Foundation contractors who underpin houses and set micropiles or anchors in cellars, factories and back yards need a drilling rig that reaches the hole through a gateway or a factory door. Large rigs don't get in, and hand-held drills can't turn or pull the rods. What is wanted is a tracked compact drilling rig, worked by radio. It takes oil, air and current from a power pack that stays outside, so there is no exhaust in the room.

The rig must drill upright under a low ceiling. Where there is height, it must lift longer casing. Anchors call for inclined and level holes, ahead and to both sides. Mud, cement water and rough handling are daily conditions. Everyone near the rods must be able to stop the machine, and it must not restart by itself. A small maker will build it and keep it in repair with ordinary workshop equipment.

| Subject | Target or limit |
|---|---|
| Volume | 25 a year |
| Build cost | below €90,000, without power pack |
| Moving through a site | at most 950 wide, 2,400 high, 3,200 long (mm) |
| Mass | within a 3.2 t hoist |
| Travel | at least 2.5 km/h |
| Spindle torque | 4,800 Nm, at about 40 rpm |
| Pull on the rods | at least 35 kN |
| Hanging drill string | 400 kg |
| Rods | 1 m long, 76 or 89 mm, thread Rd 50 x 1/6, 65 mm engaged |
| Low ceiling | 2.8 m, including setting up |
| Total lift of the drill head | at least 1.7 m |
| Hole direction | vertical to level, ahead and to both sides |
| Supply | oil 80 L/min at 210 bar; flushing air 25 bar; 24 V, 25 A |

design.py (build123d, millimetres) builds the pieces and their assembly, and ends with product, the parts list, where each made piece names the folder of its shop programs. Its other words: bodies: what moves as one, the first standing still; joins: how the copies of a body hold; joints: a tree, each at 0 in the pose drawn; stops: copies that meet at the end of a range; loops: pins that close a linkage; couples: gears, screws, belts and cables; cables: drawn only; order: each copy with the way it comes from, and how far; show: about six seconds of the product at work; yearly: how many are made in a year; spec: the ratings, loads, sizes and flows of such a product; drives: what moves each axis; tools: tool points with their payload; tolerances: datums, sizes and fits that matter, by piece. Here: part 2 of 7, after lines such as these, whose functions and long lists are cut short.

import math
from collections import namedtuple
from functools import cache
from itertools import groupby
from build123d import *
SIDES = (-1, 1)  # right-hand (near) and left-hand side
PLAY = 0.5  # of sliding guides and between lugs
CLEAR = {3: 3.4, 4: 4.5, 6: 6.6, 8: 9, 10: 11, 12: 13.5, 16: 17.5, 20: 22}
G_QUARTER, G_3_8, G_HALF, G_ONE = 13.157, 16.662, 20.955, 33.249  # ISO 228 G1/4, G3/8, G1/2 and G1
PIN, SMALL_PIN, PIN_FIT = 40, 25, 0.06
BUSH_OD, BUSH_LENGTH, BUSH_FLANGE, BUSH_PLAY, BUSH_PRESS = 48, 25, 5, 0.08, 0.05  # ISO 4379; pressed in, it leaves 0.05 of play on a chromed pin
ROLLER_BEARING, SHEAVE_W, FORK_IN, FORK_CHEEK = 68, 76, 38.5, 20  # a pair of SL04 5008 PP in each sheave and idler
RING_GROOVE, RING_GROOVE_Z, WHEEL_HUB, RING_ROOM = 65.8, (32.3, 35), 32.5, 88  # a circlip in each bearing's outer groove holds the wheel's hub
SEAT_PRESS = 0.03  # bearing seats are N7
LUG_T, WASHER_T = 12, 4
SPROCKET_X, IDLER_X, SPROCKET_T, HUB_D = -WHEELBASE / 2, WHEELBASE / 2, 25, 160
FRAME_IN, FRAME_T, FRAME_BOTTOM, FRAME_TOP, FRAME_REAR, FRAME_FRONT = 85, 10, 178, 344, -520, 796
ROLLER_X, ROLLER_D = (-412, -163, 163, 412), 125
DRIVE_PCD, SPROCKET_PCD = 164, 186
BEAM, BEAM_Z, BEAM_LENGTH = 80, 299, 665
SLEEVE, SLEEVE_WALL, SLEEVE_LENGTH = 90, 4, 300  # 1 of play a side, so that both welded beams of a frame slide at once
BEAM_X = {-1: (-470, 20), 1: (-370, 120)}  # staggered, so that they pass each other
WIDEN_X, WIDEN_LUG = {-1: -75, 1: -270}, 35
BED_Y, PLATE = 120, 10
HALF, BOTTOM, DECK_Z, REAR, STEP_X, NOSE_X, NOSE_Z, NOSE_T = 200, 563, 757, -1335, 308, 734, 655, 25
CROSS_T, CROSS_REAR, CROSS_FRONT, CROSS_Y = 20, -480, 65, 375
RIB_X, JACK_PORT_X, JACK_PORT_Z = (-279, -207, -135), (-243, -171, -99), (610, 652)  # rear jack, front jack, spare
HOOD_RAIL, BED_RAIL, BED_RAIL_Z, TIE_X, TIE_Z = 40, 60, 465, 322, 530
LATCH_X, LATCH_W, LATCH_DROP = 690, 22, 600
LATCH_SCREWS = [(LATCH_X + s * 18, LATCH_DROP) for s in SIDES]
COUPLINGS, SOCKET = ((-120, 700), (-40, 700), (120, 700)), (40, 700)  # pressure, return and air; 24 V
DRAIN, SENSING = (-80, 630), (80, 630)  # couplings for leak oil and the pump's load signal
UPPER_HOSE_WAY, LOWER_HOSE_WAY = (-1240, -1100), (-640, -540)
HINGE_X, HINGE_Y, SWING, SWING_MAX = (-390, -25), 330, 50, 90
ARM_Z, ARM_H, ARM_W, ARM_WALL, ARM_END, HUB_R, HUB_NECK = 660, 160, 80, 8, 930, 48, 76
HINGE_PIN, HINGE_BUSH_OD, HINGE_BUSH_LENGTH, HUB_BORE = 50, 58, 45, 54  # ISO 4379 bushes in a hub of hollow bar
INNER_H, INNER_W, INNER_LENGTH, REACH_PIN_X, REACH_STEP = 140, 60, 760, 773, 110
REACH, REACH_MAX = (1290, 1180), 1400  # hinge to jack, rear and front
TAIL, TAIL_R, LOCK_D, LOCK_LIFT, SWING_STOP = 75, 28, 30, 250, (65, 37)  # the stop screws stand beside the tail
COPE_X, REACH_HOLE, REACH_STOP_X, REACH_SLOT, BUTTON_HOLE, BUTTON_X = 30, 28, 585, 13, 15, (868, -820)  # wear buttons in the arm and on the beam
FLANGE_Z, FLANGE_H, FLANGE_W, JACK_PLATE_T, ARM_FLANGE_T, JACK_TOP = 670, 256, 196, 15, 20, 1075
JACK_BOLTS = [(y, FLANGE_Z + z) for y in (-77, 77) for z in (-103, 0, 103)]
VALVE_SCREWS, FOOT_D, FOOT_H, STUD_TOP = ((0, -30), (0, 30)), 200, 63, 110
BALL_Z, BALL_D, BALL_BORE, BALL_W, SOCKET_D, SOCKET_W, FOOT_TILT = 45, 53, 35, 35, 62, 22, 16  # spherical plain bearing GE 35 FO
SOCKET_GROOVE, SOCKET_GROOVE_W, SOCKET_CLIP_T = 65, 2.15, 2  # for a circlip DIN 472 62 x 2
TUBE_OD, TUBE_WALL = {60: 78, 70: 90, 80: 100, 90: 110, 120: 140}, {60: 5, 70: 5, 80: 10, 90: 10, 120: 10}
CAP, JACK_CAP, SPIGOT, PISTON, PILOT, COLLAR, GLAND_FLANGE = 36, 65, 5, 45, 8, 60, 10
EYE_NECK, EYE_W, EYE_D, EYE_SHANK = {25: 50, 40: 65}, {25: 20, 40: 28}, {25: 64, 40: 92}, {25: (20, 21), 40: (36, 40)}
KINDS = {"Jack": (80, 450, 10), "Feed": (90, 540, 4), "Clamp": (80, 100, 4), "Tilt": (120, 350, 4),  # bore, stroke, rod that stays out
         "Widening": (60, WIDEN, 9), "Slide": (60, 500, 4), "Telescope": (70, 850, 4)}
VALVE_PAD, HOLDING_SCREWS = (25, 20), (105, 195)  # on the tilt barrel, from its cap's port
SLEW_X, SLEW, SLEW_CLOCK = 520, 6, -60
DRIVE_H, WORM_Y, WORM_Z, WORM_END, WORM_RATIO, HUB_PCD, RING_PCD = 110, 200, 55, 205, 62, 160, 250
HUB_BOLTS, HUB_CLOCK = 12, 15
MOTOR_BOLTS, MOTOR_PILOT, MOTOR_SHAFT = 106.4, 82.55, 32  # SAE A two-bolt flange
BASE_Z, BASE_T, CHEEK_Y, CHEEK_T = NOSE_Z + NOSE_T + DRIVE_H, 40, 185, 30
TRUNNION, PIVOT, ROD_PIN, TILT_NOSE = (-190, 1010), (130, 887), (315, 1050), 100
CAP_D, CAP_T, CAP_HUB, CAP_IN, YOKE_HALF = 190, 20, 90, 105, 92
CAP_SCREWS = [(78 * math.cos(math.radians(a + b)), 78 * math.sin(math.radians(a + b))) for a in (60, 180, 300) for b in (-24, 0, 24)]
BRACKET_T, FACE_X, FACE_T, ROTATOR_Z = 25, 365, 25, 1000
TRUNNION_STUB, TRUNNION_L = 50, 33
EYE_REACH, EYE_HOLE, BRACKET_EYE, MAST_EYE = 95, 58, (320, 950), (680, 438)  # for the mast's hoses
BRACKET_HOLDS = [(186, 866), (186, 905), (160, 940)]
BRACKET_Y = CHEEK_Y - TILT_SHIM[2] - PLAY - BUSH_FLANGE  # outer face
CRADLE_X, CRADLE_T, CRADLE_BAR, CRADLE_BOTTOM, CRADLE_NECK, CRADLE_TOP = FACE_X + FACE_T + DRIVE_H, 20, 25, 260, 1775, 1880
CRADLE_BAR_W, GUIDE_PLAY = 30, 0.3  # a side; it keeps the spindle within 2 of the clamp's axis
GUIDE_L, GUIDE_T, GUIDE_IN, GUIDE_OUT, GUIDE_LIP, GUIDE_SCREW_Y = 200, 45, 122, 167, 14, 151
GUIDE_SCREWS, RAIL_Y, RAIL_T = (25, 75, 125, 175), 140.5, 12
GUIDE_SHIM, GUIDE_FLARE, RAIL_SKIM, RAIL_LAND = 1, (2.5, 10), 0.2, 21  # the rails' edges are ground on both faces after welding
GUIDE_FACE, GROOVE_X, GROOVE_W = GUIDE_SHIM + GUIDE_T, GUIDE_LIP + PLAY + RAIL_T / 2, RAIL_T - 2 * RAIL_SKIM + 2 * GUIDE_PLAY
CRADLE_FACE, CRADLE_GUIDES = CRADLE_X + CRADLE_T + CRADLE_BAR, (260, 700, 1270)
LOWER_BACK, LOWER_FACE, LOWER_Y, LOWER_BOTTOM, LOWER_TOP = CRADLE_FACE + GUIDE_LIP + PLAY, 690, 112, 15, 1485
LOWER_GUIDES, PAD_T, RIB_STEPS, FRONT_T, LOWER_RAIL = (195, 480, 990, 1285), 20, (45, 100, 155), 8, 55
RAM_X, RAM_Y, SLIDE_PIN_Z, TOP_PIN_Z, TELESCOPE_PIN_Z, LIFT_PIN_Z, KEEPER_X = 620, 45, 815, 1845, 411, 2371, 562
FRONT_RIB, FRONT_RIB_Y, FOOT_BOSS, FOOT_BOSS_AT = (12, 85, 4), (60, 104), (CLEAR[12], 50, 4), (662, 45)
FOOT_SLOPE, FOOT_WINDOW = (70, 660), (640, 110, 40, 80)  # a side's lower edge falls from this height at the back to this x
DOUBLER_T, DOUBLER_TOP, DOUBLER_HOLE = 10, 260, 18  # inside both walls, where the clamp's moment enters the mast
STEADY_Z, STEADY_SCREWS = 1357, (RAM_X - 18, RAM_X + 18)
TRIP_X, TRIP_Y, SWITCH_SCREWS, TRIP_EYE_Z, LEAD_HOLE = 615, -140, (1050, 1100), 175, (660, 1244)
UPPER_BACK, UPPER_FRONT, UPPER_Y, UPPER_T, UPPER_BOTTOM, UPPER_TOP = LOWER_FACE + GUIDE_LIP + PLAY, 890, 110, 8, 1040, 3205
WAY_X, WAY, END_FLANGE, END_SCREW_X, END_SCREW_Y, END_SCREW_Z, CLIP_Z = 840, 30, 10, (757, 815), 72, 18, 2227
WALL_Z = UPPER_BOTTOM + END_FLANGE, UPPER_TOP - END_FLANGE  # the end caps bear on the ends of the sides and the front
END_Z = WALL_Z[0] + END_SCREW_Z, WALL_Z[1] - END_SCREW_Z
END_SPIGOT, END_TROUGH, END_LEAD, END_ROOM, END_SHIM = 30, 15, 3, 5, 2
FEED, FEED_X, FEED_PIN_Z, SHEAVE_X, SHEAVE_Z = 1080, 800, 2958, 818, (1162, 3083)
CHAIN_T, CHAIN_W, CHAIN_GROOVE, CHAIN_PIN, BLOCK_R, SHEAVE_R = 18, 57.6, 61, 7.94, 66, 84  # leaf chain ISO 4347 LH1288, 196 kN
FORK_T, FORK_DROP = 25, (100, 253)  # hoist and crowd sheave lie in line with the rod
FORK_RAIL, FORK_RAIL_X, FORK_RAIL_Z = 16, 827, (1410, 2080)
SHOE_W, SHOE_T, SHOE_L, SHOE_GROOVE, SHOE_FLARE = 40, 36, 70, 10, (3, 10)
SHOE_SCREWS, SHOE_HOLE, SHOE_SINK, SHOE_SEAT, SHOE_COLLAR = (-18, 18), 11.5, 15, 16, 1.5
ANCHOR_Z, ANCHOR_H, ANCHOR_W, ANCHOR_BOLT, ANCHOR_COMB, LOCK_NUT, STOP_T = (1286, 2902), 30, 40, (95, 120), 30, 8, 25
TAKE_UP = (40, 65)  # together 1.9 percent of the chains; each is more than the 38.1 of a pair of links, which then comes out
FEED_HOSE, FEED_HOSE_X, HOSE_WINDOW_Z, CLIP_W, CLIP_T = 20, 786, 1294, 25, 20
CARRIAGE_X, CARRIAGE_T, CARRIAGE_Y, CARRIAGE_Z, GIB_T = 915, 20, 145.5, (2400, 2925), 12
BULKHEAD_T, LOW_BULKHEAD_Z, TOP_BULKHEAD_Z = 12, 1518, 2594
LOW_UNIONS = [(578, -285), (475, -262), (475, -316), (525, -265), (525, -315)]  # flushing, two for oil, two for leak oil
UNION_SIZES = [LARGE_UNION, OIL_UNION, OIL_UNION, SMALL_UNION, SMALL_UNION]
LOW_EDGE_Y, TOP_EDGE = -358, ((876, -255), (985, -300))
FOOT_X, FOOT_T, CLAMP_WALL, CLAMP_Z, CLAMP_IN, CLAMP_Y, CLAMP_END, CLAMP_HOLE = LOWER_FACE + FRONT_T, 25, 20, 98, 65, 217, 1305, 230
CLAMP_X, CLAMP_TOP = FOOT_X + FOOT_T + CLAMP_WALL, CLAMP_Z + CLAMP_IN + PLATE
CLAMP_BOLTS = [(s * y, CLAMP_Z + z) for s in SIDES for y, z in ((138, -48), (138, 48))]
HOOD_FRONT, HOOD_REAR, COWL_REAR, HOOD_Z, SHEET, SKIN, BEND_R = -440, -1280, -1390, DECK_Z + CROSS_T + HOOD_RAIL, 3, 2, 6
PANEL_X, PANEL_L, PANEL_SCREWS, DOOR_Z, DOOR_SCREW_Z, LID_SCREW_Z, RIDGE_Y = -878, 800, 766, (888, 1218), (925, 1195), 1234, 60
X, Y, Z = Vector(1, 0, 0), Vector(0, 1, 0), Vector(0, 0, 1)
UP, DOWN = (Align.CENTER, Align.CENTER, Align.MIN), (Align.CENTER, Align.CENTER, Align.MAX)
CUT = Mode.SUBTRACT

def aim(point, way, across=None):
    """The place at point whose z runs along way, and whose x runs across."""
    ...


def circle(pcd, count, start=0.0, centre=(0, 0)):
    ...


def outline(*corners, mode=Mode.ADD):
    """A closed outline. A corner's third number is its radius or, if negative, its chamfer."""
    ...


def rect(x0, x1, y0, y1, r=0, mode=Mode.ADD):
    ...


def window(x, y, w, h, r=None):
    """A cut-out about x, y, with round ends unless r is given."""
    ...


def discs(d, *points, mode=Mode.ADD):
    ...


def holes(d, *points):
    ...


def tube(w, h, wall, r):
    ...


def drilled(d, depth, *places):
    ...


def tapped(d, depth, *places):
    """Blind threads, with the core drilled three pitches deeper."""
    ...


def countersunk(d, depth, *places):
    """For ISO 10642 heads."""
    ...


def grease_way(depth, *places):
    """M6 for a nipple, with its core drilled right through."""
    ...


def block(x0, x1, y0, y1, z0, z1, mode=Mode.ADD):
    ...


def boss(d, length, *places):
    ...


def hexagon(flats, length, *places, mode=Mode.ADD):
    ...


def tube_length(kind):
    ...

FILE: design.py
@cache
def make_travel_hub():
    face = -SPROCKET_T / 2
    with BuildPart() as hub:
        with BuildSketch(Plane.XZ):
            outline((50.1, -61.8), (88, -61.8), (88, face - 22), (104, face - 22), (104, face), (HUB_D / 2, face), (HUB_D / 2, 100, 6), (66, 100), (66, 106, 2), (0, 106), (0, 20.2), (60.1, 20.2), (60.1, -10.2), (50.1, -10.2))
        revolve(axis=Axis.Z)
        drilled(12, 22, *[Pos(x, y, face) for x, y in circle(SPROCKET_PCD, 6)])
        hexagon(17, 4, Pos(45, 0, 106), Pos(-45, 0, 106))  # oil plugs
    return hub.part


@cache
def make_roller_shaft():
    with BuildPart() as shaft:
        Cylinder(18, 2 * FRAME_IN)
        Cylinder(22, 20)
        tapped(20, 30, *[aim((0, 0, s * FRAME_IN), s * Z) for s in SIDES])
    return shaft.part


@cache
def make_roller():
    r = ROLLER_D / 2 - 0.1
    with BuildPart() as roller:
        with BuildSketch(Plane.XZ):
            half = [(22.1, 10.1), (18.05, 10.1), (18.05, 82), (r, 82, -3), (r, 42, -3), (28, 42)]
            outline(*half, *[(p[0], -p[1], *p[2:]) for p in half[::-1]])
        revolve(axis=Axis.Z)
    return roller.part


# ---------------------------------------------------------------- chassis
@cache
def make_bed_side(side):
    with BuildPart() as plate:
        with BuildSketch(Plane.XZ):
            low = BOTTOM - CROSS_T
            outline((-545, 235, 20), (215, 235, 30), (400, 425, 60), (NOSE_X - 10, 425, 10), (NOSE_X - 10, BOTTOM), (CROSS_FRONT, BOTTOM), (CROSS_FRONT, low), (CROSS_REAR, low), (CROSS_REAR, BOTTOM), (-545, BOTTOM))
            for x in BEAM_X[-1] + BEAM_X[1]:
                window(x, BEAM_Z, SLEEVE + 0.1, SLEEVE + 0.1, 12)
            window(WIDEN_X[side] + side * 18, BEAM_Z, 118, TUBE_OD[60] + 4)
            window(WIDEN_X[-side], BEAM_Z, EYE_D[25] + 4, EYE_W[25] + 2 * PLAY, 3)
            window(550, 528, 190, 44, 8)
            holes(CLEAR[20], (TIE_X, TIE_Z))
        extrude(amount=PLATE / 2, both=True)
    return plate.part


@cache
def make_sleeve():
    with BuildPart() as sleeve:
        with BuildSketch(Plane.XZ):
            tube(SLEEVE, SLEEVE, SLEEVE_WALL, 12)
        extrude(amount=SLEEVE_LENGTH / 2, both=True)
    return sleeve.part


@cache
def make_bed_rail():
    with BuildPart() as rail:
        with BuildSketch(Plane.YZ.offset(-407)):
            tube(BED_RAIL, BED_RAIL, 4, 8)
        extrude(amount=407 + NOSE_X - 10)
    return rail.part


@cache
def make_rail_cap():
    with BuildPart() as cap:
        with BuildSketch(Plane.YZ.offset(NOSE_X - 10)):
            RectangleRounded(BED_RAIL, BED_RAIL, 8)
            holes(CLEAR[4], (0, -20))
        extrude(amount=4)
    return cap.part


@cache
def make_floor():
    with BuildPart() as floor:
        with BuildSketch(Plane.XY.offset(BOTTOM)):
            rect(REAR, NOSE_X, PLATE - HALF, HALF - PLATE)
            rect(*LOWER_HOSE_WAY, -95, 95, 25, CUT)
            rect(UPPER_HOSE_WAY[0], -720, -120, 120, 40, CUT)
            window(-207, 0, 300, 160, 40)
            window(SLEW_X, 0, 260, 170, 40)
        extrude(amount=PLATE)
    return floor.part


@cache
def make_chassis_side():
    with BuildPart() as plate:
        with BuildSketch(Plane.XZ):
            top = DECK_Z + CROSS_T
            outline((REAR, BOTTOM), (NOSE_X, BOTTOM), (NOSE_X, NOSE_Z), (STEP_X, NOSE_Z), (STEP_X, DECK_Z), (CROSS_REAR, DECK_Z), (CROSS_REAR, top), (REAR, top, 30))
            window(205, 665, 180, 86, 6)
            holes(G_QUARTER, *[(x, z) for x in JACK_PORT_X for z in JACK_PORT_Z])
            holes(8, *LATCH_SCREWS)
        extrude(amount=PLATE / 2, both=True)
    return plate.part


@cache
def make_chassis_wall(top, rear=False):
    with BuildPart() as wall:
        with BuildSketch(Plane.YZ):
            rect(PLATE - HALF, HALF - PLATE, BOTTOM + PLATE, top)
            if rear:
                holes(G_ONE + 0.75, *COUPLINGS, SOCKET)
                holes(22, DRAIN, SENSING)
            else:
                window(0, BOTTOM + 50, 220, 52)
        extrude(amount=PLATE)
    return wall.part


@cache
def make_deck():
    with BuildPart() as deck:
        with BuildSketch(Plane.XY.offset(DECK_Z - PLATE)):
            rect(CROSS_FRONT, STEP_X, PLATE - HALF, HALF - PLATE)
        extrude(amount=PLATE)
    return deck.part


@cache
def make_nose_plate():
    with BuildPart() as plate:
        with BuildSketch(Plane.XY.offset(NOSE_Z)):
            rect(STEP_X, NOSE_X, -HALF, HALF)
            holes(100, (SLEW_X, 0))
            holes(16, *circle(HUB_PCD, HUB_BOLTS, SLEW_CLOCK + HUB_CLOCK, (SLEW_X, 0)))
        extrude(amount=NOSE_T)
    return plate.part


def tail_heading(end, side, swing):
    """Which way an outrigger's tail points when it is swung out so far; end 0 is the rear."""
    return (side * swing + 180) if end else -side * swing


def swing_stops(end, side):
    """The two screws that the tail meets, folded and right out."""
    along, across = SWING_STOP
    return [(Pos(HINGE_X[end], side * HINGE_Y, 0) * Rot(0, 0, tail_heading(end, side, swing)) * Pos(along, s * (side if end else -side) * across, 0)).position
            for s, swing in zip(SIDES, (0, SWING_MAX))]


@cache
def make_cross_plate(upper):
    with BuildPart() as plate:
        with BuildSketch():
            half = [(CROSS_FRONT, HALF + 60, 30), (HINGE_X[1] + 50, CROSS_Y + 5, 45), (HINGE_X[0] - 50, CROSS_Y + 5, 45), (CROSS_REAR, HALF + 60, 30)]
            outline(*half, *[(x, -y, r) for x, y, r in half[::-1]])
            window(-207, 0, 430, 250, 60)
            for end, x in enumerate(HINGE_X):
                for side in SIDES:
                    hinge = (x, side * HINGE_Y)
                    holes(HINGE_PIN, hinge)
                    holes(LOCK_D, *[circle(2 * TAIL, 1, tail_heading(end, side, a), hinge)[0] for a in (0, SWING, SWING_MAX)])
                    if not upper:
                        holes(12, *swing_stops(end, side))
        extrude(amount=CROSS_T)
    return plate.part


@cache
def make_chassis_rib():
    with BuildPart() as rib:
        with BuildSketch(Plane.YZ):
            rect(HALF, CROSS_Y - 5, BOTTOM, DECK_Z)
        extrude(amount=PLATE / 2, both=True)
    return rib.part


@cache
def make_hood_rail():
    with BuildPart() as rail:
        with BuildSketch(Plane.YZ.offset(HOOD_REAR + 10)):
            RectangleRounded(HOOD_RAIL, HOOD_RAIL, 4)
        extrude(amount=920)
        tapped(8, 18, *[Pos(PANEL_X + s * 300, 0, HOOD_RAIL / 2) for s in SIDES])
    return rail.part


@cache
def make_shoot_bolt():
    """Bought transport lock; y = 0 is the chassis side."""
    with BuildPart() as lock:
        with BuildSketch(Plane.XZ):
            rect(LATCH_X - 34, LATCH_X + 34, 568, 650, 14)
            holes(CLEAR[8], *LATCH_SCREWS)
        extrude(amount=6)
        block(LATCH_X - LATCH_W / 2, LATCH_X + LATCH_W / 2, -30, -6, 580, 765)
        block(LATCH_X - 20, LATCH_X + 20, -36, -2, 752, 775)
    return lock.part


# ---------------------------------------------------------------- outriggers and jacks
HUB_LOW, HUB_HIGH = BOTTOM + PLAY + BUSH_FLANGE, DECK_Z - PLAY - BUSH_FLANGE
JACK_BACK = TUBE_OD[80] / 2 + JACK_PLATE_T  # from the jack's axis to the bolted face
SLOT_ENDS = REACH_STOP_X - REACH_MAX - 6, REACH_STOP_X - ARM_END - ARM_FLANGE_T - JACK_BACK + 10


@cache
def make_arm_hub():
    seat, end = HINGE_BUSH_OD / 2, HUB_HIGH - ARM_Z
    floor = end - HINGE_BUSH_LENGTH - 1.5
    with BuildPart() as hub:
        with BuildSketch(Plane.XZ):
            half = [(HUB_BORE / 2, floor), (seat, floor), (seat, end, -1), (HUB_NECK / 2, end, -1), (HUB_NECK / 2, ARM_H / 2), (HUB_R, ARM_H / 2)]
            outline(*half, *[(p[0], -p[1], *p[2:]) for p in half[::-1]])
        revolve(axis=Axis.Z)
    return hub.part


@cache
def make_hub_plate():
    with BuildPart() as plate:
        with BuildSketch():
            half = [(-TAIL - TAIL_R, TAIL_R, TAIL_R - 1), (0, TAIL_R), (0, 36), (150, 22, 10)]
            outline(*[(p[0], -p[1], *p[2:]) for p in half], *half[::-1])
            Circle(HUB_R)
            holes(HUB_NECK + 0.4, (0, 0))
            holes(LOCK_D, (-TAIL, 0))
        extrude(amount=LUG_T)
    return plate.part


@cache
def make_arm_tube():
    """Coped to its hub, and welded to it all round."""
    with BuildPart() as arm:
        with BuildSketch(Plane.YZ.offset(COPE_X)):
            tube(ARM_W, ARM_H, ARM_WALL, 16)
        extrude(amount=ARM_END - COPE_X)
        Cylinder(HUB_R, ARM_H, mode=CUT)
        drilled(SMALL_PIN, ARM_W, aim((REACH_PIN_X, ARM_W / 2, 0), Y))
        drilled(12, ARM_WALL, aim((REACH_STOP_X, 0, -ARM_H / 2), -Z))
        drilled(BUTTON_HOLE, ARM_WALL, aim((BUTTON_X[0], 0, -ARM_H / 2), -Z))
    return arm.part


@cache
def make_wear_button():
    """The beam hangs on two of them while it is pushed by hand; a loaded jack lifts it off them."""
    with BuildPart() as button:
        with BuildSketch(Plane.XZ):
            outline((0, -5.5), (BUTTON_HOLE / 2 + 0.04, -5.5, -0.5), (BUTTON_HOLE / 2 + 0.04, 0), (15, 0), (15, 1.8, -1), (0, 1.8))
        revolve(axis=Axis.Z)
    return button.part


@cache
def make_arm_collar():
    with BuildPart() as collar:
        with BuildSketch(Plane.YZ.offset(ARM_END)):
            tube(ARM_W + 20, ARM_H + 20, 10, 26)
        extrude(amount=-45)
    return collar.part


@cache
def make_lifting_lug():
    with BuildPart() as lug:
        with BuildSketch(Plane.XZ):
            outline((-34, 0), (34, 0), (34, 30), (0, 74, 20), (-34, 30))
            holes(18, (0, 32))
        extrude(amount=PLATE / 2, both=True)
    return lug.part


@cache
def make_inner_tube():
    """x from the jack's axis. Its holes are wide, so that the pin takes no weight; the stop screw runs in the slot underneath."""
    with BuildPart() as arm:
        with BuildSketch(Plane.YZ.offset(-JACK_BACK - ARM_FLANGE_T)):
            tube(INNER_W, INNER_H, 6, 12)
        extrude(amount=-INNER_LENGTH)
        drilled(REACH_HOLE, INNER_W, *[aim((REACH_PIN_X - REACH_MAX + k * REACH_STEP, INNER_W / 2, 0), Y) for k in range(4)])
        drilled(BUTTON_HOLE, 6, Pos(BUTTON_X[1], 0, INNER_H / 2))
        with BuildSketch(Plane.XY.offset(-INNER_H / 2)):
            rect(*SLOT_ENDS, -REACH_SLOT / 2, REACH_SLOT / 2, REACH_SLOT / 2)
        extrude(amount=6, mode=CUT)
    return arm.part


@cache
def make_jack_flange(thickness):
    with BuildPart() as flange:
        with BuildSketch(Plane.YZ):
            rect(-FLANGE_W / 2, FLANGE_W / 2, FLANGE_Z - FLANGE_H / 2, FLANGE_Z + FLANGE_H / 2, 10)
            holes(CLEAR[16], *JACK_BOLTS)
        extrude(amount=thickness)
    return flange.part


@cache
def make_jack_gusset():
    with BuildPart() as gusset:
        with BuildSketch():
            rect(-TUBE_OD[80] / 2, -8, -FLANGE_W / 2 + 10, FLANGE_W / 2 - 10)
            for s in SIDES:
                outline((-40, s * FLANGE_W / 2), (0, s * FLANGE_W / 2), (0, s * 50), mode=CUT)
            rect(-60, 0, -FLANGE_W, 32, mode=CUT)
            holes(TUBE_OD[80], (0, 0))
        extrude(amount=PLATE / 2, both=True)
    return gusset.part


@cache
def make_foot():
    """Its bearing lies between a shoulder and a circlip."""
    r, groove, seat, clip = (SOCKET_D - SEAT_PRESS) / 2, SOCKET_GROOVE / 2, BALL_Z - SOCKET_W / 2, BALL_Z + SOCKET_W / 2
    with BuildPart() as foot:
        with BuildSketch(Plane.XZ):
            outline((0, 0), (FOOT_D / 2, 0, -2), (FOOT_D / 2, 16), (45, 22, -4), (45, FOOT_H, -2), (r, FOOT_H, -1),
                    (r, clip + SOCKET_GROOVE_W), (groove, clip + SOCKET_GROOVE_W), (groove, clip), (r, clip), (r, seat), (27, seat), (27, 14), (0, 14))
        revolve(axis=Axis.Z)
    return foot.part


@cache
def make_foot_bearing(outer):
    """A spherical plain bearing about its middle."""
    with BuildPart() as ring:
        with BuildSketch(Plane.XZ):
            if outer:
                rect(0, SOCKET_D / 2, -SOCKET_W / 2, SOCKET_W / 2)
                Circle(BALL_D / 2 + 0.03, mode=CUT)
            else:
                rect(BALL_BORE / 2, BALL_D, -BALL_W / 2, BALL_W / 2)
                Circle(BALL_D / 2, mode=Mode.INTERSECT)
        revolve(axis=Axis.Z)
    return ring.part


@cache
def make_foot_stud():
    r, end, shoulder = (BALL_BORE - PIN_FIT) / 2, BALL_Z - BALL_W / 2 + PLAY, BALL_Z + BALL_W / 2
    with BuildPart() as stud:
        with BuildSketch(Plane.XZ):
            outline((0, end), (r, end, -1), (r, shoulder), (20, shoulder), (20, 76), (28, 80), (28, STUD_TOP, -1), (8, STUD_TOP), (8, STUD_TOP + 5), (10, STUD_TOP + 5), (10, STUD_TOP + 27, -1.8), (0, STUD_TOP + 27))
        revolve(axis=Axis.Z)
        tapped(10, 20, aim((0, 0, end), -Z))
    return stud.part


@cache
def make_check_valve():
    with BuildPart() as valve:
        with BuildSketch():
            RectangleRounded(60, 88, 4)
            holes(CLEAR[8], *VALVE_SCREWS)
        extrude(amount=30)
        hexagon(19, 30, *[aim((-30, s * 16, 15), -X) for s in SIDES])
    return valve.part


@cache
def make_swing_pin():
    """It passes both cross plates and both hub plates."""
    with BuildPart() as pin:
        with BuildSketch(Plane.XZ):
            end = BOTTOM - DECK_Z - 2 * CROSS_T - 12
            outline((0, end), (LOCK_D / 2 - 0.1, end, -3), (LOCK_D / 2 - 0.1, 0), (19, 0), (19, 28, -2), (0, 28))
        revolve(axis=Axis.Z)
        boss(22, 120, aim((0, 0, 16), X))
    return pin.part


@cache
def make_reach_pin():
    loop = Plane((0, 0, 0), (0.33, 0.94, 0), (0.94, -0.33, 0))
    with BuildPart() as pin:
        with BuildLine(loop):
            FilletPolyline((8, 8), (62, 8), (62, 56), (-62, 56), (-62, 8), (-8, 8), radius=22)
        with BuildSketch(Plane(loop.from_local_coords((8, 8)), z_dir=loop.x_dir)):
            Circle(3.5)
        sweep()
        Cylinder(SMALL_PIN / 2 - 0.2, ARM_W + 16, align=DOWN)
        Cylinder(17, 14, align=UP)
    return pin.part


# ---------------------------------------------------------------- slew drives (bought): z is the axis, the worm runs along x
@cache
def make_slew_housing():
    with BuildPart() as housing:
        with BuildSketch(Plane.XZ):
            outline((50, 0), (200, 0, 4), (200, 95, 8), (110, 95), (110, 85), (50, 85))
        revolve(axis=Axis.Z)
        boss(96, 340, aim((-170, WORM_Y, WORM_Z), X))
        for x0, x1 in ((-170, -80), (85, 168)):
            with Locations(aim(((x0 + x1) / 2, WORM_Y, WORM_Z), X, Y)):
                add(Solid.extrude(Face(Wire.make_polygon([(*p, (x0 - x1) / 2) for p in circle(112, 8, 22.5)])), Z * (x1 - x0)))
        boss(80, 22, aim((-170, WORM_Y, WORM_Z), -X))
        boss(92, WORM_END - 168, aim((168, WORM_Y, WORM_Z), X))
        block(WORM_END - 18, WORM_END, WORM_Y - 66, WORM_Y + 66, WORM_Z - 18, WORM_Z + 18)
        with BuildSketch(Plane.XZ):
            outline((100, 20), (174, 20), (174, 85.2), (150.5, 85.2), (150.5, DRIVE_H), (100, DRIVE_H))
        revolve(axis=Axis.Z, mode=CUT)
        drilled(56, 310, aim((155, WORM_Y, WORM_Z), X))
        drilled(48.1, 370, aim((WORM_END, WORM_Y, WORM_Z), X))
        drilled(MOTOR_PILOT, 6.5, aim((WORM_END, WORM_Y, WORM_Z), X))
        hexagon(13, 10, *[aim((x, WORM_Y + y, WORM_Z), Y) for x, y in ((-125, 46), (0, 42), (125, 46))])  # grease plugs
        hexagon(13, 10, *[aim(Vector(x, WORM_Y, WORM_Z) + (Y - Z).normalized() * 46, Y - Z) for x in (-125, 125)])
        drilled(12, 18, *[aim((WORM_END, WORM_Y + s * MOTOR_BOLTS / 2, WORM_Z), X) for s in SIDES])
        drilled(CLEAR[16], 85, *[Pos(x, y, 85) for x, y in circle(HUB_PCD, HUB_BOLTS, HUB_CLOCK)])
    return housing.part


@cache
def make_slew_ring():
    with BuildPart() as ring:
        with BuildSketch(Plane.XZ):
            outline((100.05, 20.1), (172, 20.1), (172, 85), (150, 85), (150, DRIVE_H), (100.05, DRIVE_H))
        revolve(axis=Axis.Z)
        tapped(16, 32, *[Pos(x, y, DRIVE_H) for x, y in circle(RING_PCD, 8, 22.5)])
    return ring.part


@cache
def make_worm():
    """Along z, with the motor's face at z = 0."""
    with BuildPart() as worm:
        with BuildSketch(Plane.XZ):
            outline((0, -369.8), (24, -369.8), (24, -359.8), (27, -359.8), (27, -50.2), (24, -50.2), (24, -8), (MOTOR_SHAFT / 2, -8), (MOTOR_SHAFT / 2, -52), (0, -52))
        revolve(axis=Axis.Z)
        block(10, 19.3, -5, 5, -52, -8, CUT)
    return worm.part


def motor_ports(depth, length, hand=0):
    """Elbows point along x, to the flange; with a hand, the second one lies and points to that side."""
    return [aim((s * (hand or 1) * 17, depth / 2, round(length * 0.86)), Y, hand * X if hand and s > 0 else -Z) for s in SIDES]


@cache
def make_orbital_motor(depth, length, drain=False):
    """The case of a bought motor, on its SAE A flange at z = 0."""
    with BuildPart() as motor:
        with BuildSketch():
            SlotCenterToCenter(MOTOR_BOLTS, 28)
            Circle(depth / 2)
            holes(CLEAR[12], *[(s * MOTOR_BOLTS / 2, 0) for s in SIDES])
        extrude(amount=16)
        Cylinder(40, length, align=UP)
        for z0, z1 in ((0.22, 0.52), (0.55, 0.72), (0.75, 0.97)):
            with BuildSketch(Plane.XY.offset(round(length * z0))):
                RectangleRounded(84, depth, 12)
            extrude(amount=round(length * (z1 - z0)))
        Cylinder(MOTOR_PILOT / 2 - 0.03, 6, align=DOWN)
        if drain:
            hexagon(17, 16, Pos(0, 0, length))
        drilled(MOTOR_SHAFT + 0.1, 66, Pos(0, 0, 60))
        drilled(MOTOR_SHAFT + 12, 30.2, Pos(0, 0, 60))
        drilled(G_HALF, 14, *motor_ports(depth, length))
    return motor.part


@cache
def make_motor_shaft(length):
    d, key = MOTOR_SHAFT, 10
    with BuildPart() as shaft:
        with BuildSketch(Plane.XZ):
            outline((0, -length), (d / 2 - 0.01, -length, -1), (d / 2 - 0.01, 30), (d / 2 + 5, 30), (d / 2 + 5, 59.8), (0, 59.8))
        revolve(axis=Axis.Z)
        block(0, d / 2 + 2.9, 0.01 - key / 2, key / 2 - 0.01, 3 - length, -10)
    return shaft.part

# ---------------------------------------------------------------- turret and tilt bracket
@cache
def make_turret_base():
    with BuildPart() as base:
        with BuildSketch(Plane.XY.offset(BASE_Z)):
            rect(-238, 200, -CHEEK_Y - CHEEK_T - 8, CHEEK_Y + CHEEK_T + 8, 8)
            holes(180, (0, 0))
            holes(CLEAR[16], *circle(RING_PCD, 8, 22.5))
            rect(-260, -150, -90, 90, 25, CUT)  # for the tail of the tilt cylinder
            window(LATCH_X - SLEW_X, -CHEEK_Y - CHEEK_T - 8, LATCH_W + 2, 40, 3)  # for the transport lock
        extrude(amount=BASE_T)
    return base.part


@cache
def make_turret_cheek():
    with BuildPart() as cheek:
        with BuildSketch(Plane.XZ):
            low = BASE_Z + BASE_T
            outline((-230, low), (196, low), (196, 936, 10), (114, 992, 10), (41, 988, 20), (-135, 1088), (-255, 940))
            discs(CAP_D + 4, TRUNNION)
            holes(CAP_HUB, TRUNNION)
            holes(12, *[(TRUNNION[0] + x, TRUNNION[1] + z) for x, z in CAP_SCREWS])
            holes(PIN, PIVOT)
        extrude(amount=CHEEK_T / 2, both=True)
    return cheek.part


@cache
def make_trunnion_cap():
    reach = CHEEK_Y + CHEEK_T - CAP_IN
    with BuildPart() as cap:
        with BuildSketch(Plane.XZ):
            outline((BUSH_OD / 2, -reach, -1), ((CAP_HUB - PIN_FIT) / 2, -reach, -2), ((CAP_HUB - PIN_FIT) / 2, 0), (CAP_D / 2, 0), (CAP_D / 2, CAP_T, -2), (4.25, CAP_T), (4.25, BUSH_LENGTH + 9 - reach), (BUSH_OD / 2, BUSH_LENGTH + 9 - reach))
        revolve(axis=Axis.Z)
        drilled(10, 12, Pos(0, 0, CAP_T))  # for the grease nipple
        drilled(CLEAR[12], CAP_T, *[Pos(x, y, CAP_T) for x, y in CAP_SCREWS])
    return cap.part


TRUNNION_SHOULDER = CAP_IN - BUSH_FLANGE - PLAY


@cache
def make_trunnion_blank():
    end = TRUNNION_SHOULDER + TRUNNION_L
    with BuildPart() as ring:
        with BuildSketch():
            quarter = [(YOKE_HALF, YOKE_HALF - 50), (YOKE_HALF - 50, YOKE_HALF), (TRUNNION_STUB / 2, YOKE_HALF, 6), (TRUNNION_STUB / 2, end)]
            half = quarter + [(-p[0], *p[1:]) for p in quarter[::-1]]
            outline(*half, *[(-p[0], -p[1], *p[2:]) for p in half])
            holes(TUBE_OD[120] + 0.1, (0, 0))
        extrude(amount=TRUNNION_STUB / 2, both=True)
    return ring.part


@cache
def make_trunnion_ring():
    r = (PIN - PIN_FIT) / 2
    with BuildPart() as ring:
        add(make_trunnion_blank())
        with BuildSketch():
            for s in SIDES:
                end = s * (TRUNNION_SHOULDER + TRUNNION_L)
                outline((r, s * TRUNNION_SHOULDER), (TRUNNION_STUB, s * TRUNNION_SHOULDER), (TRUNNION_STUB, end), (r - 1, end), (r, end - s))
        revolve(axis=Axis.Y, mode=CUT)
    return ring.part


@cache
def make_valve_pad():
    """Along y on the tilt barrel, whose top is z = 0."""
    with BuildPart() as pad:
        block(-VALVE_PAD[0] / 2, VALVE_PAD[0] / 2, HOLDING_SCREWS[0] - 20, HOLDING_SCREWS[1] + 20, 0, VALVE_PAD[1])
        tapped(8, 13, *[Pos(0, y, VALVE_PAD[1]) for y in HOLDING_SCREWS])
    return pad.part


@cache
def make_holding_valve():
    """Bought counterbalance valve; steel pipes join it to both ports."""
    with BuildPart() as valve:
        block(-30, 30, HOLDING_SCREWS[0] - 20, HOLDING_SCREWS[1] + 20, VALVE_PAD[1], VALVE_PAD[1] + 34)
        hexagon(19, 200, aim((0, HOLDING_SCREWS[0] - 55, 38), Y))
        drilled(CLEAR[8], 34, *[Pos(0, y, VALVE_PAD[1] + 34) for y in HOLDING_SCREWS])
    return valve.part


@cache
def make_hose_eye():
    """It stands on a wall at x = 0."""
    with BuildPart() as eye:
        with BuildSketch():
            rect(0, EYE_REACH, -25, 25)
            discs(EYE_HOLE + 24, (EYE_REACH, 0))
            holes(EYE_HOLE, (EYE_REACH, 0))
        extrude(amount=PLATE / 2, both=True)
    return eye.part


@cache
def make_bracket_side():
    with BuildPart() as plate:
        with BuildSketch(Plane.XZ):
            outline((PIVOT[0], PIVOT[1] - 48), (186, 846), (286, 872), (FACE_X, 872), (FACE_X, 1129), (287, 1129, 30), (176, 1018, 15), (170, 962, 15), (100, 922))
            discs(100, PIVOT)
            holes(BUSH_OD, PIVOT)
            holes(PIN, ROD_PIN)
            holes(CLEAR[6], *BRACKET_HOLDS)  # to screw it down for boring
        extrude(amount=BRACKET_T / 2, both=True)
    return plate.part


@cache
def make_bracket_lug():
    with BuildPart() as lug:
        with BuildSketch(Plane.XZ):
            x, z = ROD_PIN
            outline((FACE_X, z - 45), (FACE_X, z + 45), (x - 45, z + 45, 44), (x - 45, z - 45, 44))
            holes(PIN, ROD_PIN)
        extrude(amount=BRACKET_T / 2, both=True)
    return lug.part


@cache
def make_bracket_face():
    with BuildPart() as face:
        with BuildSketch(Plane.YZ.offset(FACE_X)):
            rect(-BRACKET_Y - 4, BRACKET_Y + 4, 872, 1129, 6)
            holes(16, *circle(HUB_PCD, HUB_BOLTS, HUB_CLOCK, (0, ROTATOR_Z)))
        extrude(amount=FACE_T)
    return face.part


# ---------------------------------------------------------------- cradle and lower mast
@cache
def make_cradle_plate():
    with BuildPart() as plate:
        with BuildSketch(Plane.YZ.offset(CRADLE_X)):
            rect(-GUIDE_OUT, GUIDE_OUT, CRADLE_BOTTOM, CRADLE_TOP)
            holes(CLEAR[16], *circle(RING_PCD, 8, 22.5, (0, ROTATOR_Z)))
            holes(150, (0, ROTATOR_Z))
            for z, high in ((430, 230), (690, 210), (1320, 220), (1600, 240)):
                window(0, z, 170, high, 50)
        extrude(amount=CRADLE_T)
    return plate.part


@cache
def make_cradle_bar():
    """y from the line of its screws."""
    with BuildPart() as bar:
        with BuildSketch(Plane.XY.offset(CRADLE_BOTTOM)):
            rect(CRADLE_FACE - CRADLE_BAR, CRADLE_FACE, -CRADLE_BAR_W / 2, CRADLE_BAR_W / 2)
        extrude(amount=CRADLE_NECK - CRADLE_BOTTOM)
        drilled(12, CRADLE_BAR, *[aim((CRADLE_FACE, 0, z + dz), X) for z in CRADLE_GUIDES for dz in GUIDE_SCREWS])
    return bar.part


@cache
def make_cradle_lug():
    with BuildPart() as lug:
        with BuildSketch(Plane.XZ):
            back = CRADLE_X + CRADLE_T
            outline((back, CRADLE_NECK), (CRADLE_FACE, CRADLE_NECK), (RAM_X + 38, TOP_PIN_Z - 24, 34), (RAM_X + 38, CRADLE_TOP, 34), (back, CRADLE_TOP))
            holes(SMALL_PIN, (RAM_X, TOP_PIN_Z))
            holes(10, (KEEPER_X, TOP_PIN_Z))
        extrude(amount=CRADLE_T / 2, both=True)
    return lug.part


@cache
def make_keeper():
    with BuildPart() as keeper:
        with BuildSketch(Plane.XZ):
            outline((KEEPER_X - 14, TOP_PIN_Z - 13, 12), (RAM_X + 22, TOP_PIN_Z - 23, 19), (RAM_X + 22, TOP_PIN_Z + 23, 19), (KEEPER_X - 14, TOP_PIN_Z + 13, 12))
            holes(CLEAR[10], (KEEPER_X, TOP_PIN_Z), (RAM_X, TOP_PIN_Z))
        extrude(amount=FRONT_T / 2, both=True)
    return keeper.part


@cache
def make_guide_bar():
    """x from the face that it is screwed to, y from the mast's middle. The groove flares at both ends, where the rail runs in."""
    wide, long = GUIDE_FLARE
    with BuildPart() as bar:
        with BuildSketch():
            rect(GUIDE_SHIM, GUIDE_FACE, GUIDE_IN, GUIDE_OUT)
        extrude(amount=GUIDE_L / 2, both=True)
        with BuildSketch(Plane.XZ.offset(-GUIDE_IN)):
            flank = [(GROOVE_W / 2 + wide, -GUIDE_L / 2), (GROOVE_W / 2, long - GUIDE_L / 2), (GROOVE_W / 2, GUIDE_L / 2 - long), (GROOVE_W / 2 + wide, GUIDE_L / 2)]
            outline(*[(GROOVE_X + s * x, s * z) for s in SIDES for x, z in flank])
        extrude(amount=GUIDE_IN - RAIL_Y - GUIDE_PLAY, mode=CUT)
        countersunk(12, GUIDE_T, *[aim((GUIDE_FACE, GUIDE_SCREW_Y, z - GUIDE_L / 2), X) for z in GUIDE_SCREWS])
        grease_way(GUIDE_OUT - RAIL_Y, aim((GROOVE_X, GUIDE_OUT, 0), Y))
    return bar.part


@cache
def make_guide_shim():
    """Picked from 0.5 to 1.5 thick, to bring each groove into line with the rail."""
    with BuildPart() as shim:
        with BuildSketch(Plane.YZ):
            rect(GUIDE_IN, GUIDE_OUT, -GUIDE_L / 2, GUIDE_L / 2)
            holes(CLEAR[12], *[(GUIDE_SCREW_Y, z - GUIDE_L / 2) for z in GUIDE_SCREWS])
        extrude(amount=GUIDE_SHIM)
    return shim.part


def rail_lands(back, bottom, top):
    """The four strips that are ground off a mast's back plate, as boxes."""
    return [(x, x + RAIL_SKIM, y, y + RAIL_LAND, bottom, top) for x in (back, back + RAIL_T - RAIL_SKIM) for y in (-RAIL_Y, RAIL_Y - RAIL_LAND)]


@cache
def make_bulkhead_rib():
    with BuildPart() as rib:
        with BuildSketch(Plane.XZ):
            outline((0, 0), (0, -30), (85, -4), (85, 0))
        extrude(amount=FRONT_T / 2, both=True)
    return rib.part


@cache
def make_low_bulkhead():
    with BuildPart() as plate:
        with BuildSketch(Plane.XY.offset(LOW_BULKHEAD_Z)):
            outline((CRADLE_X, -GUIDE_OUT), (440, -235, 15), (440, LOW_EDGE_Y, 15), (622, LOW_EDGE_Y, 25), (622, -240, 25), (CRADLE_FACE, -195), (CRADLE_FACE, -GUIDE_OUT))
            for at, (thread, _, _) in zip(LOW_UNIONS, UNION_SIZES):
                holes(thread + 1, at)
        extrude(amount=BULKHEAD_T)
    return plate.part


@cache
def make_lower_back(ground=True):
    with BuildPart() as plate:
        with BuildSketch(Plane.YZ.offset(LOWER_BACK)):
            rect(-RAIL_Y, RAIL_Y, LOWER_RAIL, LOWER_TOP, 8)
            for z, high in ((215, 200), (610, 220), (1130, 400)):
                window(0, z, 130, high, 50)
        extrude(amount=RAIL_T)
        for land in rail_lands(LOWER_BACK, LOWER_RAIL, LOWER_TOP) * ground:
            block(*land, CUT)
    return plate.part


def lower_wall(top):
    """A side of the lower mast from its foot up to top, with the window for the clamp's hoses."""
    back, (heel, toe) = LOWER_BACK + RAIL_T, FOOT_SLOPE
    outline((back, heel), (toe, LOWER_BOTTOM, 20), (LOWER_FACE, LOWER_BOTTOM), (LOWER_FACE, top), (back, top))
    window(*FOOT_WINDOW)


@cache
def make_lower_side():
    with BuildPart() as plate:
        with BuildSketch(Plane.XZ):
            lower_wall(LOWER_TOP)
            window(632, 445, 66, 124, 30)
            holes(SMALL_PIN + 0.5, (RAM_X, SLIDE_PIN_Z))
            holes(9, (RAM_X, SLIDE_PIN_Z - 38))
            holes(FOOT_BOSS[0], FOOT_BOSS_AT)
            holes(18, LEAD_HOLE)
            holes(CLEAR[10], *[(x, STEADY_Z) for x in STEADY_SCREWS])
            holes(6, *[(TRIP_X, z) for z in SWITCH_SCREWS])
            holes(10, (TRIP_X, TRIP_EYE_Z))
        extrude(amount=PLATE / 2, both=True)
    return plate.part


@cache
def make_foot_doubler():
    """Welded all round and in its window. Its holes clear the drill and the tap that come through the side."""
    with BuildPart() as plate:
        with BuildSketch(Plane.XZ):
            lower_wall(DOUBLER_TOP)
            holes(DOUBLER_HOLE, FOOT_BOSS_AT, (TRIP_X, TRIP_EYE_Z))
        extrude(amount=DOUBLER_T / 2, both=True)
    return plate.part


@cache
def make_lower_front():
    """It is cut away between the doublers, so that the foot plate is welded from inside as well as outside, with throats of 7."""
    inside = LOWER_Y - PLATE - DOUBLER_T
    with BuildPart() as plate:
        with BuildSketch(Plane.YZ.offset(LOWER_FACE)):
            rect(-LOWER_Y, LOWER_Y, LOWER_BOTTOM, LOWER_TOP)
            rect(-inside, inside, LOWER_BOTTOM - 30, CLAMP_Z + CLAMP_IN, 20, CUT)
        extrude(amount=FRONT_T)
    return plate.part


@cache
def make_front_rib():
    wide, high, thick = FRONT_RIB
    with BuildPart() as rib:
        with BuildSketch(Plane.YZ.offset(LOWER_FACE + FRONT_T)):
            RectangleRounded(wide, high, 2)
        extrude(amount=thick)
    return rib.part


@cache
def make_steady():
    """It ties the top of the telescope's barrel to the mast, so that only 900 of rod stands free: that buckles at 318 kN, four times the cylinder's force."""
    bore = KINDS["Telescope"][0]
    with BuildPart() as saddle:
        with BuildSketch():
            rect(RAM_X - 28, RAM_X + 28, RAM_Y, LOWER_Y - PLATE)
            holes(bore + 2 * TUBE_WALL[bore], (RAM_X, RAM_Y))
        extrude(amount=12.5, both=True)
        tapped(10, 12, *[aim((x, LOWER_Y - PLATE, 0), Y) for x in STEADY_SCREWS])
    return saddle.part


@cache
def make_guide_pad():
    with BuildPart() as pad:
        with BuildSketch():
            rect(LOWER_FACE - PAD_T, LOWER_FACE, LOWER_Y, GUIDE_OUT)
        extrude(amount=GUIDE_L / 2, both=True)
        drilled(12, PAD_T, *[aim((LOWER_FACE, GUIDE_SCREW_Y, z - GUIDE_L / 2), X) for z in GUIDE_SCREWS])
    return pad.part


@cache
def make_guide_rib():
    with BuildPart() as rib:
        with BuildSketch():
            outline((598, LOWER_Y), (LOWER_FACE - PAD_T, LOWER_Y), (LOWER_FACE - PAD_T, GUIDE_OUT - 6), (660, GUIDE_OUT - 6), (598, LOWER_Y + 8))
        extrude(amount=FRONT_T / 2, both=True)
    return rib.part


@cache
def make_clamp_flange(thickness, bolt, middle):
    """The mast's foot plate, and the clamp's back wall."""
    with BuildPart() as plate:
        with BuildSketch(Plane.YZ):
            rect(-CLAMP_Y - 10, CLAMP_Y + 10, LOWER_BOTTOM, CLAMP_TOP + 10, 8)
            holes(bolt, *CLAMP_BOLTS)
            holes(middle, (0, CLAMP_Z))
        extrude(amount=thickness)
    return plate.part


@cache
def make_trip_switch():
    with BuildPart() as switch:
        block(TRIP_X - 18, TRIP_X + 18, -LOWER_Y - 40, -LOWER_Y, SWITCH_SCREWS[0] - 14, SWITCH_SCREWS[1] + 14)
        drilled(CLEAR[6], 40, *[aim((TRIP_X, -LOWER_Y - 40, z), -Y) for z in SWITCH_SCREWS])
    return switch.part


@cache
def make_trip_head():
    with BuildPart() as head:
        with Locations((TRIP_X, TRIP_Y + 6, SWITCH_SCREWS[0] - 14)):
            Box(36, 40, 30, align=DOWN)
        boss(14, 50, aim((TRIP_X, TRIP_Y, SWITCH_SCREWS[0] - 14), -Z))
    return head.part


@cache
def make_eye_bolt():
    with BuildPart() as eye:
        Cylinder(5, PLATE, align=DOWN)
        Cylinder(11, 12, align=UP)
        with Locations((0, 0, 28)):
            Torus(14, 4, rotation=(0, 90, 0))
    return eye.part


# ---------------------------------------------------------------- upper mast and feed
UPPER_IN = UPPER_Y - UPPER_T
FORK_TOP = FEED_PIN_Z - EYE_NECK[40] - CAP - tube_length("Feed") - COLLAR - GLAND_FLANGE - KINDS["Feed"][2] - FEED / 2
HOIST_Z, CROWD_Z, ANCHOR_X, CHAIN_X = FORK_TOP - FORK_DROP[0], FORK_TOP - FORK_DROP[1], FEED_X + BLOCK_R, SHEAVE_X + SHEAVE_R
SHOE_DROP, SPIGOT_Y, TROUGH_Y = sum(FORK_DROP) / 2, UPPER_IN - END_SHIM, FORK_IN + FORK_CHEEK + 0.2
END_BACK, END_FRONT = END_SCREW_X[0] - 15, UPPER_FRONT - UPPER_T


@cache
def make_upper_back(ground=True):
    with BuildPart() as plate:
        with BuildSketch(Plane.YZ.offset(UPPER_BACK)):
            rect(-RAIL_Y, RAIL_Y, UPPER_BOTTOM, UPPER_TOP, 8)
            for z in (1330, 1700, 2070, 2720, 2990):
                window(0, z, 140, 260 if z < LIFT_PIN_Z else 210, 55)
        extrude(amount=RAIL_T)
        for land in rail_lands(UPPER_BACK, UPPER_BOTTOM, UPPER_TOP) * ground:
            block(*land, CUT)
    return plate.part


@cache
def make_upper_side():
    with BuildPart() as plate:
        with BuildSketch(Plane.XZ):
            rect(UPPER_BACK + RAIL_T, UPPER_FRONT, *WALL_Z)
            back, front = END_SCREW_X
            for x, z, wide, high in ((front - 3, 3064, 44, 78), (back, 2902, 46, 78), (front - 3, 2902, 44, 78), (back + 6, 2668, 66, 230), (back, 2333, 46, 78), (front - 3, 2333, 44, 78),
                                     (back, HOSE_WINDOW_Z, 46, 130), (front - 3, 1303, 44, 145), (front - 3, SHEAVE_Z[0], 44, 78)):
                window(x, z, wide, high)
            holes(CLEAR[12], *[(x, z) for x in END_SCREW_X for z in END_Z])
        extrude(amount=UPPER_T / 2, both=True)
        countersunk(8, UPPER_T, *[aim((x, -UPPER_T / 2, CLIP_Z), -Y) for x in END_SCREW_X])
    return plate.part


@cache
def make_upper_side_left():
    with BuildPart() as plate:
        add(mirror(make_upper_side(), Plane.XZ, mode=Mode.PRIVATE))
    return plate.part


@cache
def make_upper_front():
    with BuildPart() as plate:
        with BuildSketch(Plane.YZ.offset(UPPER_FRONT - UPPER_T)):
            rect(-UPPER_IN, UPPER_IN, *WALL_Z)
            rect(-FORK_IN - 2, FORK_IN + 2, UPPER_BOTTOM - 30, ANCHOR_Z[0] - 10, 4, CUT)
            rect(-FORK_IN - 2, FORK_IN + 2, ANCHOR_Z[1] + ANCHOR_H + 10, UPPER_TOP + 30, 4, CUT)
            for s, z, take_up in zip(SIDES, ANCHOR_Z, TAKE_UP):
                more = take_up + 20
                window(0, z + (ANCHOR_H - s * more) / 2, 2 * FORK_IN + 20, ANCHOR_H + 50 + more, 8)  # for spanners on the chain adjuster's nuts and comb
            holes(CLEAR[12], *[(s * END_SCREW_Y, z) for s in SIDES for z in END_Z])
        extrude(amount=UPPER_T)
    return plate.part


@cache
def make_way():
    with BuildPart() as way:
        with BuildSketch(Plane.XY.offset(WALL_Z[0])):
            rect(WAY_X, WAY_X + WAY, -WAY / 2, WAY / 2)
        extrude(amount=WALL_Z[1] - WALL_Z[0])
    return way.part


@cache
def make_fork_rail():
    """One inside each wall guides the sheave block through its whole stroke."""
    with BuildPart() as rail:
        with BuildSketch(Plane.XY.offset(FORK_RAIL_Z[0])):
            Rectangle(FORK_RAIL, FORK_RAIL)
        extrude(amount=FORK_RAIL_Z[1] - FORK_RAIL_Z[0])
    return rail.part


@cache
def make_feed_stop():
    with BuildPart() as stop:
        with BuildSketch(Plane.YZ.offset(UPPER_FRONT)):
            Rectangle(40, STOP_T)
        extrude(amount=CARRIAGE_X + CARRIAGE_T - UPPER_FRONT)
    return stop.part


@cache
def make_lift_lug():
    with BuildPart() as lug:
        with BuildSketch(Plane.XZ):
            outline((UPPER_BACK, LIFT_PIN_Z - 32), (UPPER_BACK, LIFT_PIN_Z + 125), (RAM_X - 62, LIFT_PIN_Z - 32, 31))
            holes(SMALL_PIN, (RAM_X, LIFT_PIN_Z))
        extrude(amount=LUG_T / 2, both=True)
    return lug.part


@cache
def make_hose_clip():
    """Clamps a feed hose to the mast wall at y = 0, off the chains; the one on the near wall is spare."""
    with BuildPart() as bar:
        with BuildSketch():
            rect(END_SCREW_X[0] - 14, END_SCREW_X[1] + 14, -CLIP_W, 0)
            window(FEED_HOSE_X, 0, FEED_HOSE, 2 * FEED_HOSE - 2)
        extrude(amount=CLIP_T / 2, both=True)
        drilled(8, CLIP_W, *[aim((x, 0, 0), Y) for x in END_SCREW_X])
    return bar.part


@cache
def make_end_blank():
    with BuildPart() as cap:
        with BuildSketch(Plane.XY.offset(-END_FLANGE)):
            rect(END_BACK, UPPER_FRONT, -UPPER_Y, UPPER_Y, 2)
        extrude(amount=END_FLANGE + END_SPIGOT)
    return cap.part


@cache
def make_end_cap():
    """Its flange bears on the mast's walls at z = 0 and takes the chains' pull; the screws only keep it in, with 3 kN of shear at most. The cheeks stand in its trough."""
    with BuildPart() as cap:
        add(make_end_blank())
        with BuildSketch(Plane.YZ.offset(END_BACK)):
            for s in SIDES:
                outline((s * SPIGOT_Y, 0), (s * UPPER_Y, 0), (s * UPPER_Y, END_SPIGOT), (s * (SPIGOT_Y - END_LEAD), END_SPIGOT), (s * SPIGOT_Y, END_SPIGOT - END_LEAD))
            rect(-TROUGH_Y, TROUGH_Y, END_SPIGOT - END_TROUGH, END_SPIGOT)
        extrude(amount=UPPER_FRONT - END_BACK, mode=CUT)
        with BuildSketch(Plane.XZ):
            outline((END_FRONT, 0), (UPPER_FRONT, 0), (UPPER_FRONT, END_SPIGOT), (END_FRONT - END_LEAD, END_SPIGOT), (END_FRONT, END_SPIGOT - END_LEAD))
        extrude(amount=UPPER_Y, both=True, mode=CUT)
        tapped(12, 26, *[aim((x, s * SPIGOT_Y, END_SCREW_Z), s * Y) for x in END_SCREW_X for s in SIDES], *[aim((END_FRONT, s * END_SCREW_Y, END_SCREW_Z), X) for s in SIDES])
    return cap.part


@cache
def make_end_shim():
    """Picked from 0.5 to 4 thick, to fill what the welded mouth leaves beside an end cap."""
    with BuildPart() as shim:
        with BuildSketch(Plane.XZ):
            rect(END_BACK, END_SCREW_X[1] + 20, PLAY, END_SPIGOT, 3)
            holes(CLEAR[12], *[(x, END_SCREW_Z) for x in END_SCREW_X])
        extrude(amount=END_SHIM / 2, both=True)
    return shim.part


@cache
def make_sheave_cheek(upper):
    cap = WALL_Z[upper] - SIDES[upper] * (END_SPIGOT - END_TROUGH)
    end = ANCHOR_Z[1] - 6 if upper else ANCHOR_Z[0] + ANCHOR_H + 6
    with BuildPart() as cheek:
        with BuildSketch(Plane.XZ):
            outline((755, cap), (END_FRONT - END_ROOM, cap), (END_FRONT - END_ROOM, end, 5), (755, end, 40))
            holes(PIN, (SHEAVE_X, SHEAVE_Z[upper]), *[(FEED_X, FEED_PIN_Z)] * upper)
        extrude(amount=FORK_CHEEK / 2, both=True)
    return cheek.part


@cache
def make_anchor_bar():
    with BuildPart() as bar:
        with BuildSketch(Plane.XZ):
            rect(ANCHOR_X + 14 - ANCHOR_W, ANCHOR_X + 14, -ANCHOR_H / 2, ANCHOR_H / 2)
        extrude(amount=FORK_IN, both=True)
        drilled(CLEAR[16], ANCHOR_H, Pos(ANCHOR_X, 0, ANCHOR_H / 2))
    return bar.part


@cache
def make_chain_anchor(length):
    """Bought anchor bolt for a leaf chain; its comb stands above z = 0."""
    with BuildPart() as anchor:
        Cylinder(8, length, align=DOWN)
        block(-CHAIN_T / 2, CHAIN_T / 2, -CHAIN_W / 2, CHAIN_W / 2, 0, ANCHOR_COMB)
    return anchor.part


@cache
def make_sheave(line):
    """The tread is induction hardened against the edges of the chain's links."""
    tread, rim, flank, face = line - CHAIN_T / 2, line + 4, CHAIN_GROOVE / 2, SHEAVE_W / 2 - 1
    with BuildPart() as sheave:
        with BuildSketch(Plane.XZ):
            half = [((ROLLER_BEARING - SEAT_PRESS) / 2, WHEEL_HUB, -0.5), (RING_ROOM / 2, WHEEL_HUB), (RING_ROOM / 2, face), (rim, face, -1), (rim, flank), (tread, flank, -1)]
            outline(*half, *[(p[0], -p[1], *p[2:]) for p in half[::-1]])
        revolve(axis=Axis.Z)
    return sheave.part


@cache
def make_fork_base():
    with BuildPart() as base:
        with BuildSketch():
            Rectangle(80, 2 * FORK_IN)
            holes(20, (0, 0))
        extrude(amount=-FORK_T)
    return base.part


@cache
def make_fork_shoe():
    """It stands on a cheek at z = 0, and its flared groove runs on a rail along y: the block can neither swing nor turn, however the mast lies."""
    half, (wide, long), floor = FORK_RAIL / 2 + PLAY, SHOE_FLARE, SHOE_T - SHOE_GROOVE
    with BuildPart() as shoe:
        Box(SHOE_W, SHOE_L, SHOE_T, align=UP)
        with BuildSketch(Plane.XY.offset(floor)):
            flank = [(half + wide, -SHOE_L / 2), (half, long - SHOE_L / 2), (half, SHOE_L / 2 - long), (half + wide, SHOE_L / 2)]
            outline(*[(s * x, s * y) for s in SIDES for x, y in flank])
        extrude(amount=SHOE_GROOVE, mode=CUT)
        drilled(SHOE_SINK, floor - SHOE_SEAT + SHOE_COLLAR, *[Pos(0, y, floor) for y in SHOE_SCREWS])
        drilled(SHOE_HOLE, floor, *[Pos(0, y, floor) for y in SHOE_SCREWS])
    return shoe.part


@cache
def make_shoe_sleeve():
    """Bought; it takes the screw's preload off the plastic."""
    bore, r, head, neck = 4.3, SHOE_HOLE / 2 - 0.05, SHOE_SINK / 2 - 0.2, SHOE_SEAT - SHOE_COLLAR
    with BuildPart() as sleeve:
        with BuildSketch(Plane.XZ):
            outline((bore, 0), (r, 0, -0.3), (r, neck), (head, neck), (head, SHOE_SEAT), (bore, SHOE_SEAT))
        revolve(axis=Axis.Z)
    return sleeve.part


@cache
def make_fork_cheek():
    with BuildPart() as cheek:
        with BuildSketch(Plane.XZ):
            outline((-48, 0), (-48, -FORK_DROP[1] - 48, 47), (48, -FORK_DROP[1] - 48, 47), (48, 0))
            holes(PIN, *[(0, -drop) for drop in FORK_DROP])
            holes(8, *[(FORK_RAIL_X - FEED_X, z - SHOE_DROP) for z in SHOE_SCREWS])
        extrude(amount=FORK_CHEEK / 2, both=True)
    return cheek.part


# ---------------------------------------------------------------- carriage
CARRIAGE_FRONT, GIB_OUT, HANGER_X = CARRIAGE_X + CARRIAGE_T, CARRIAGE_Y + GIB_T, 897
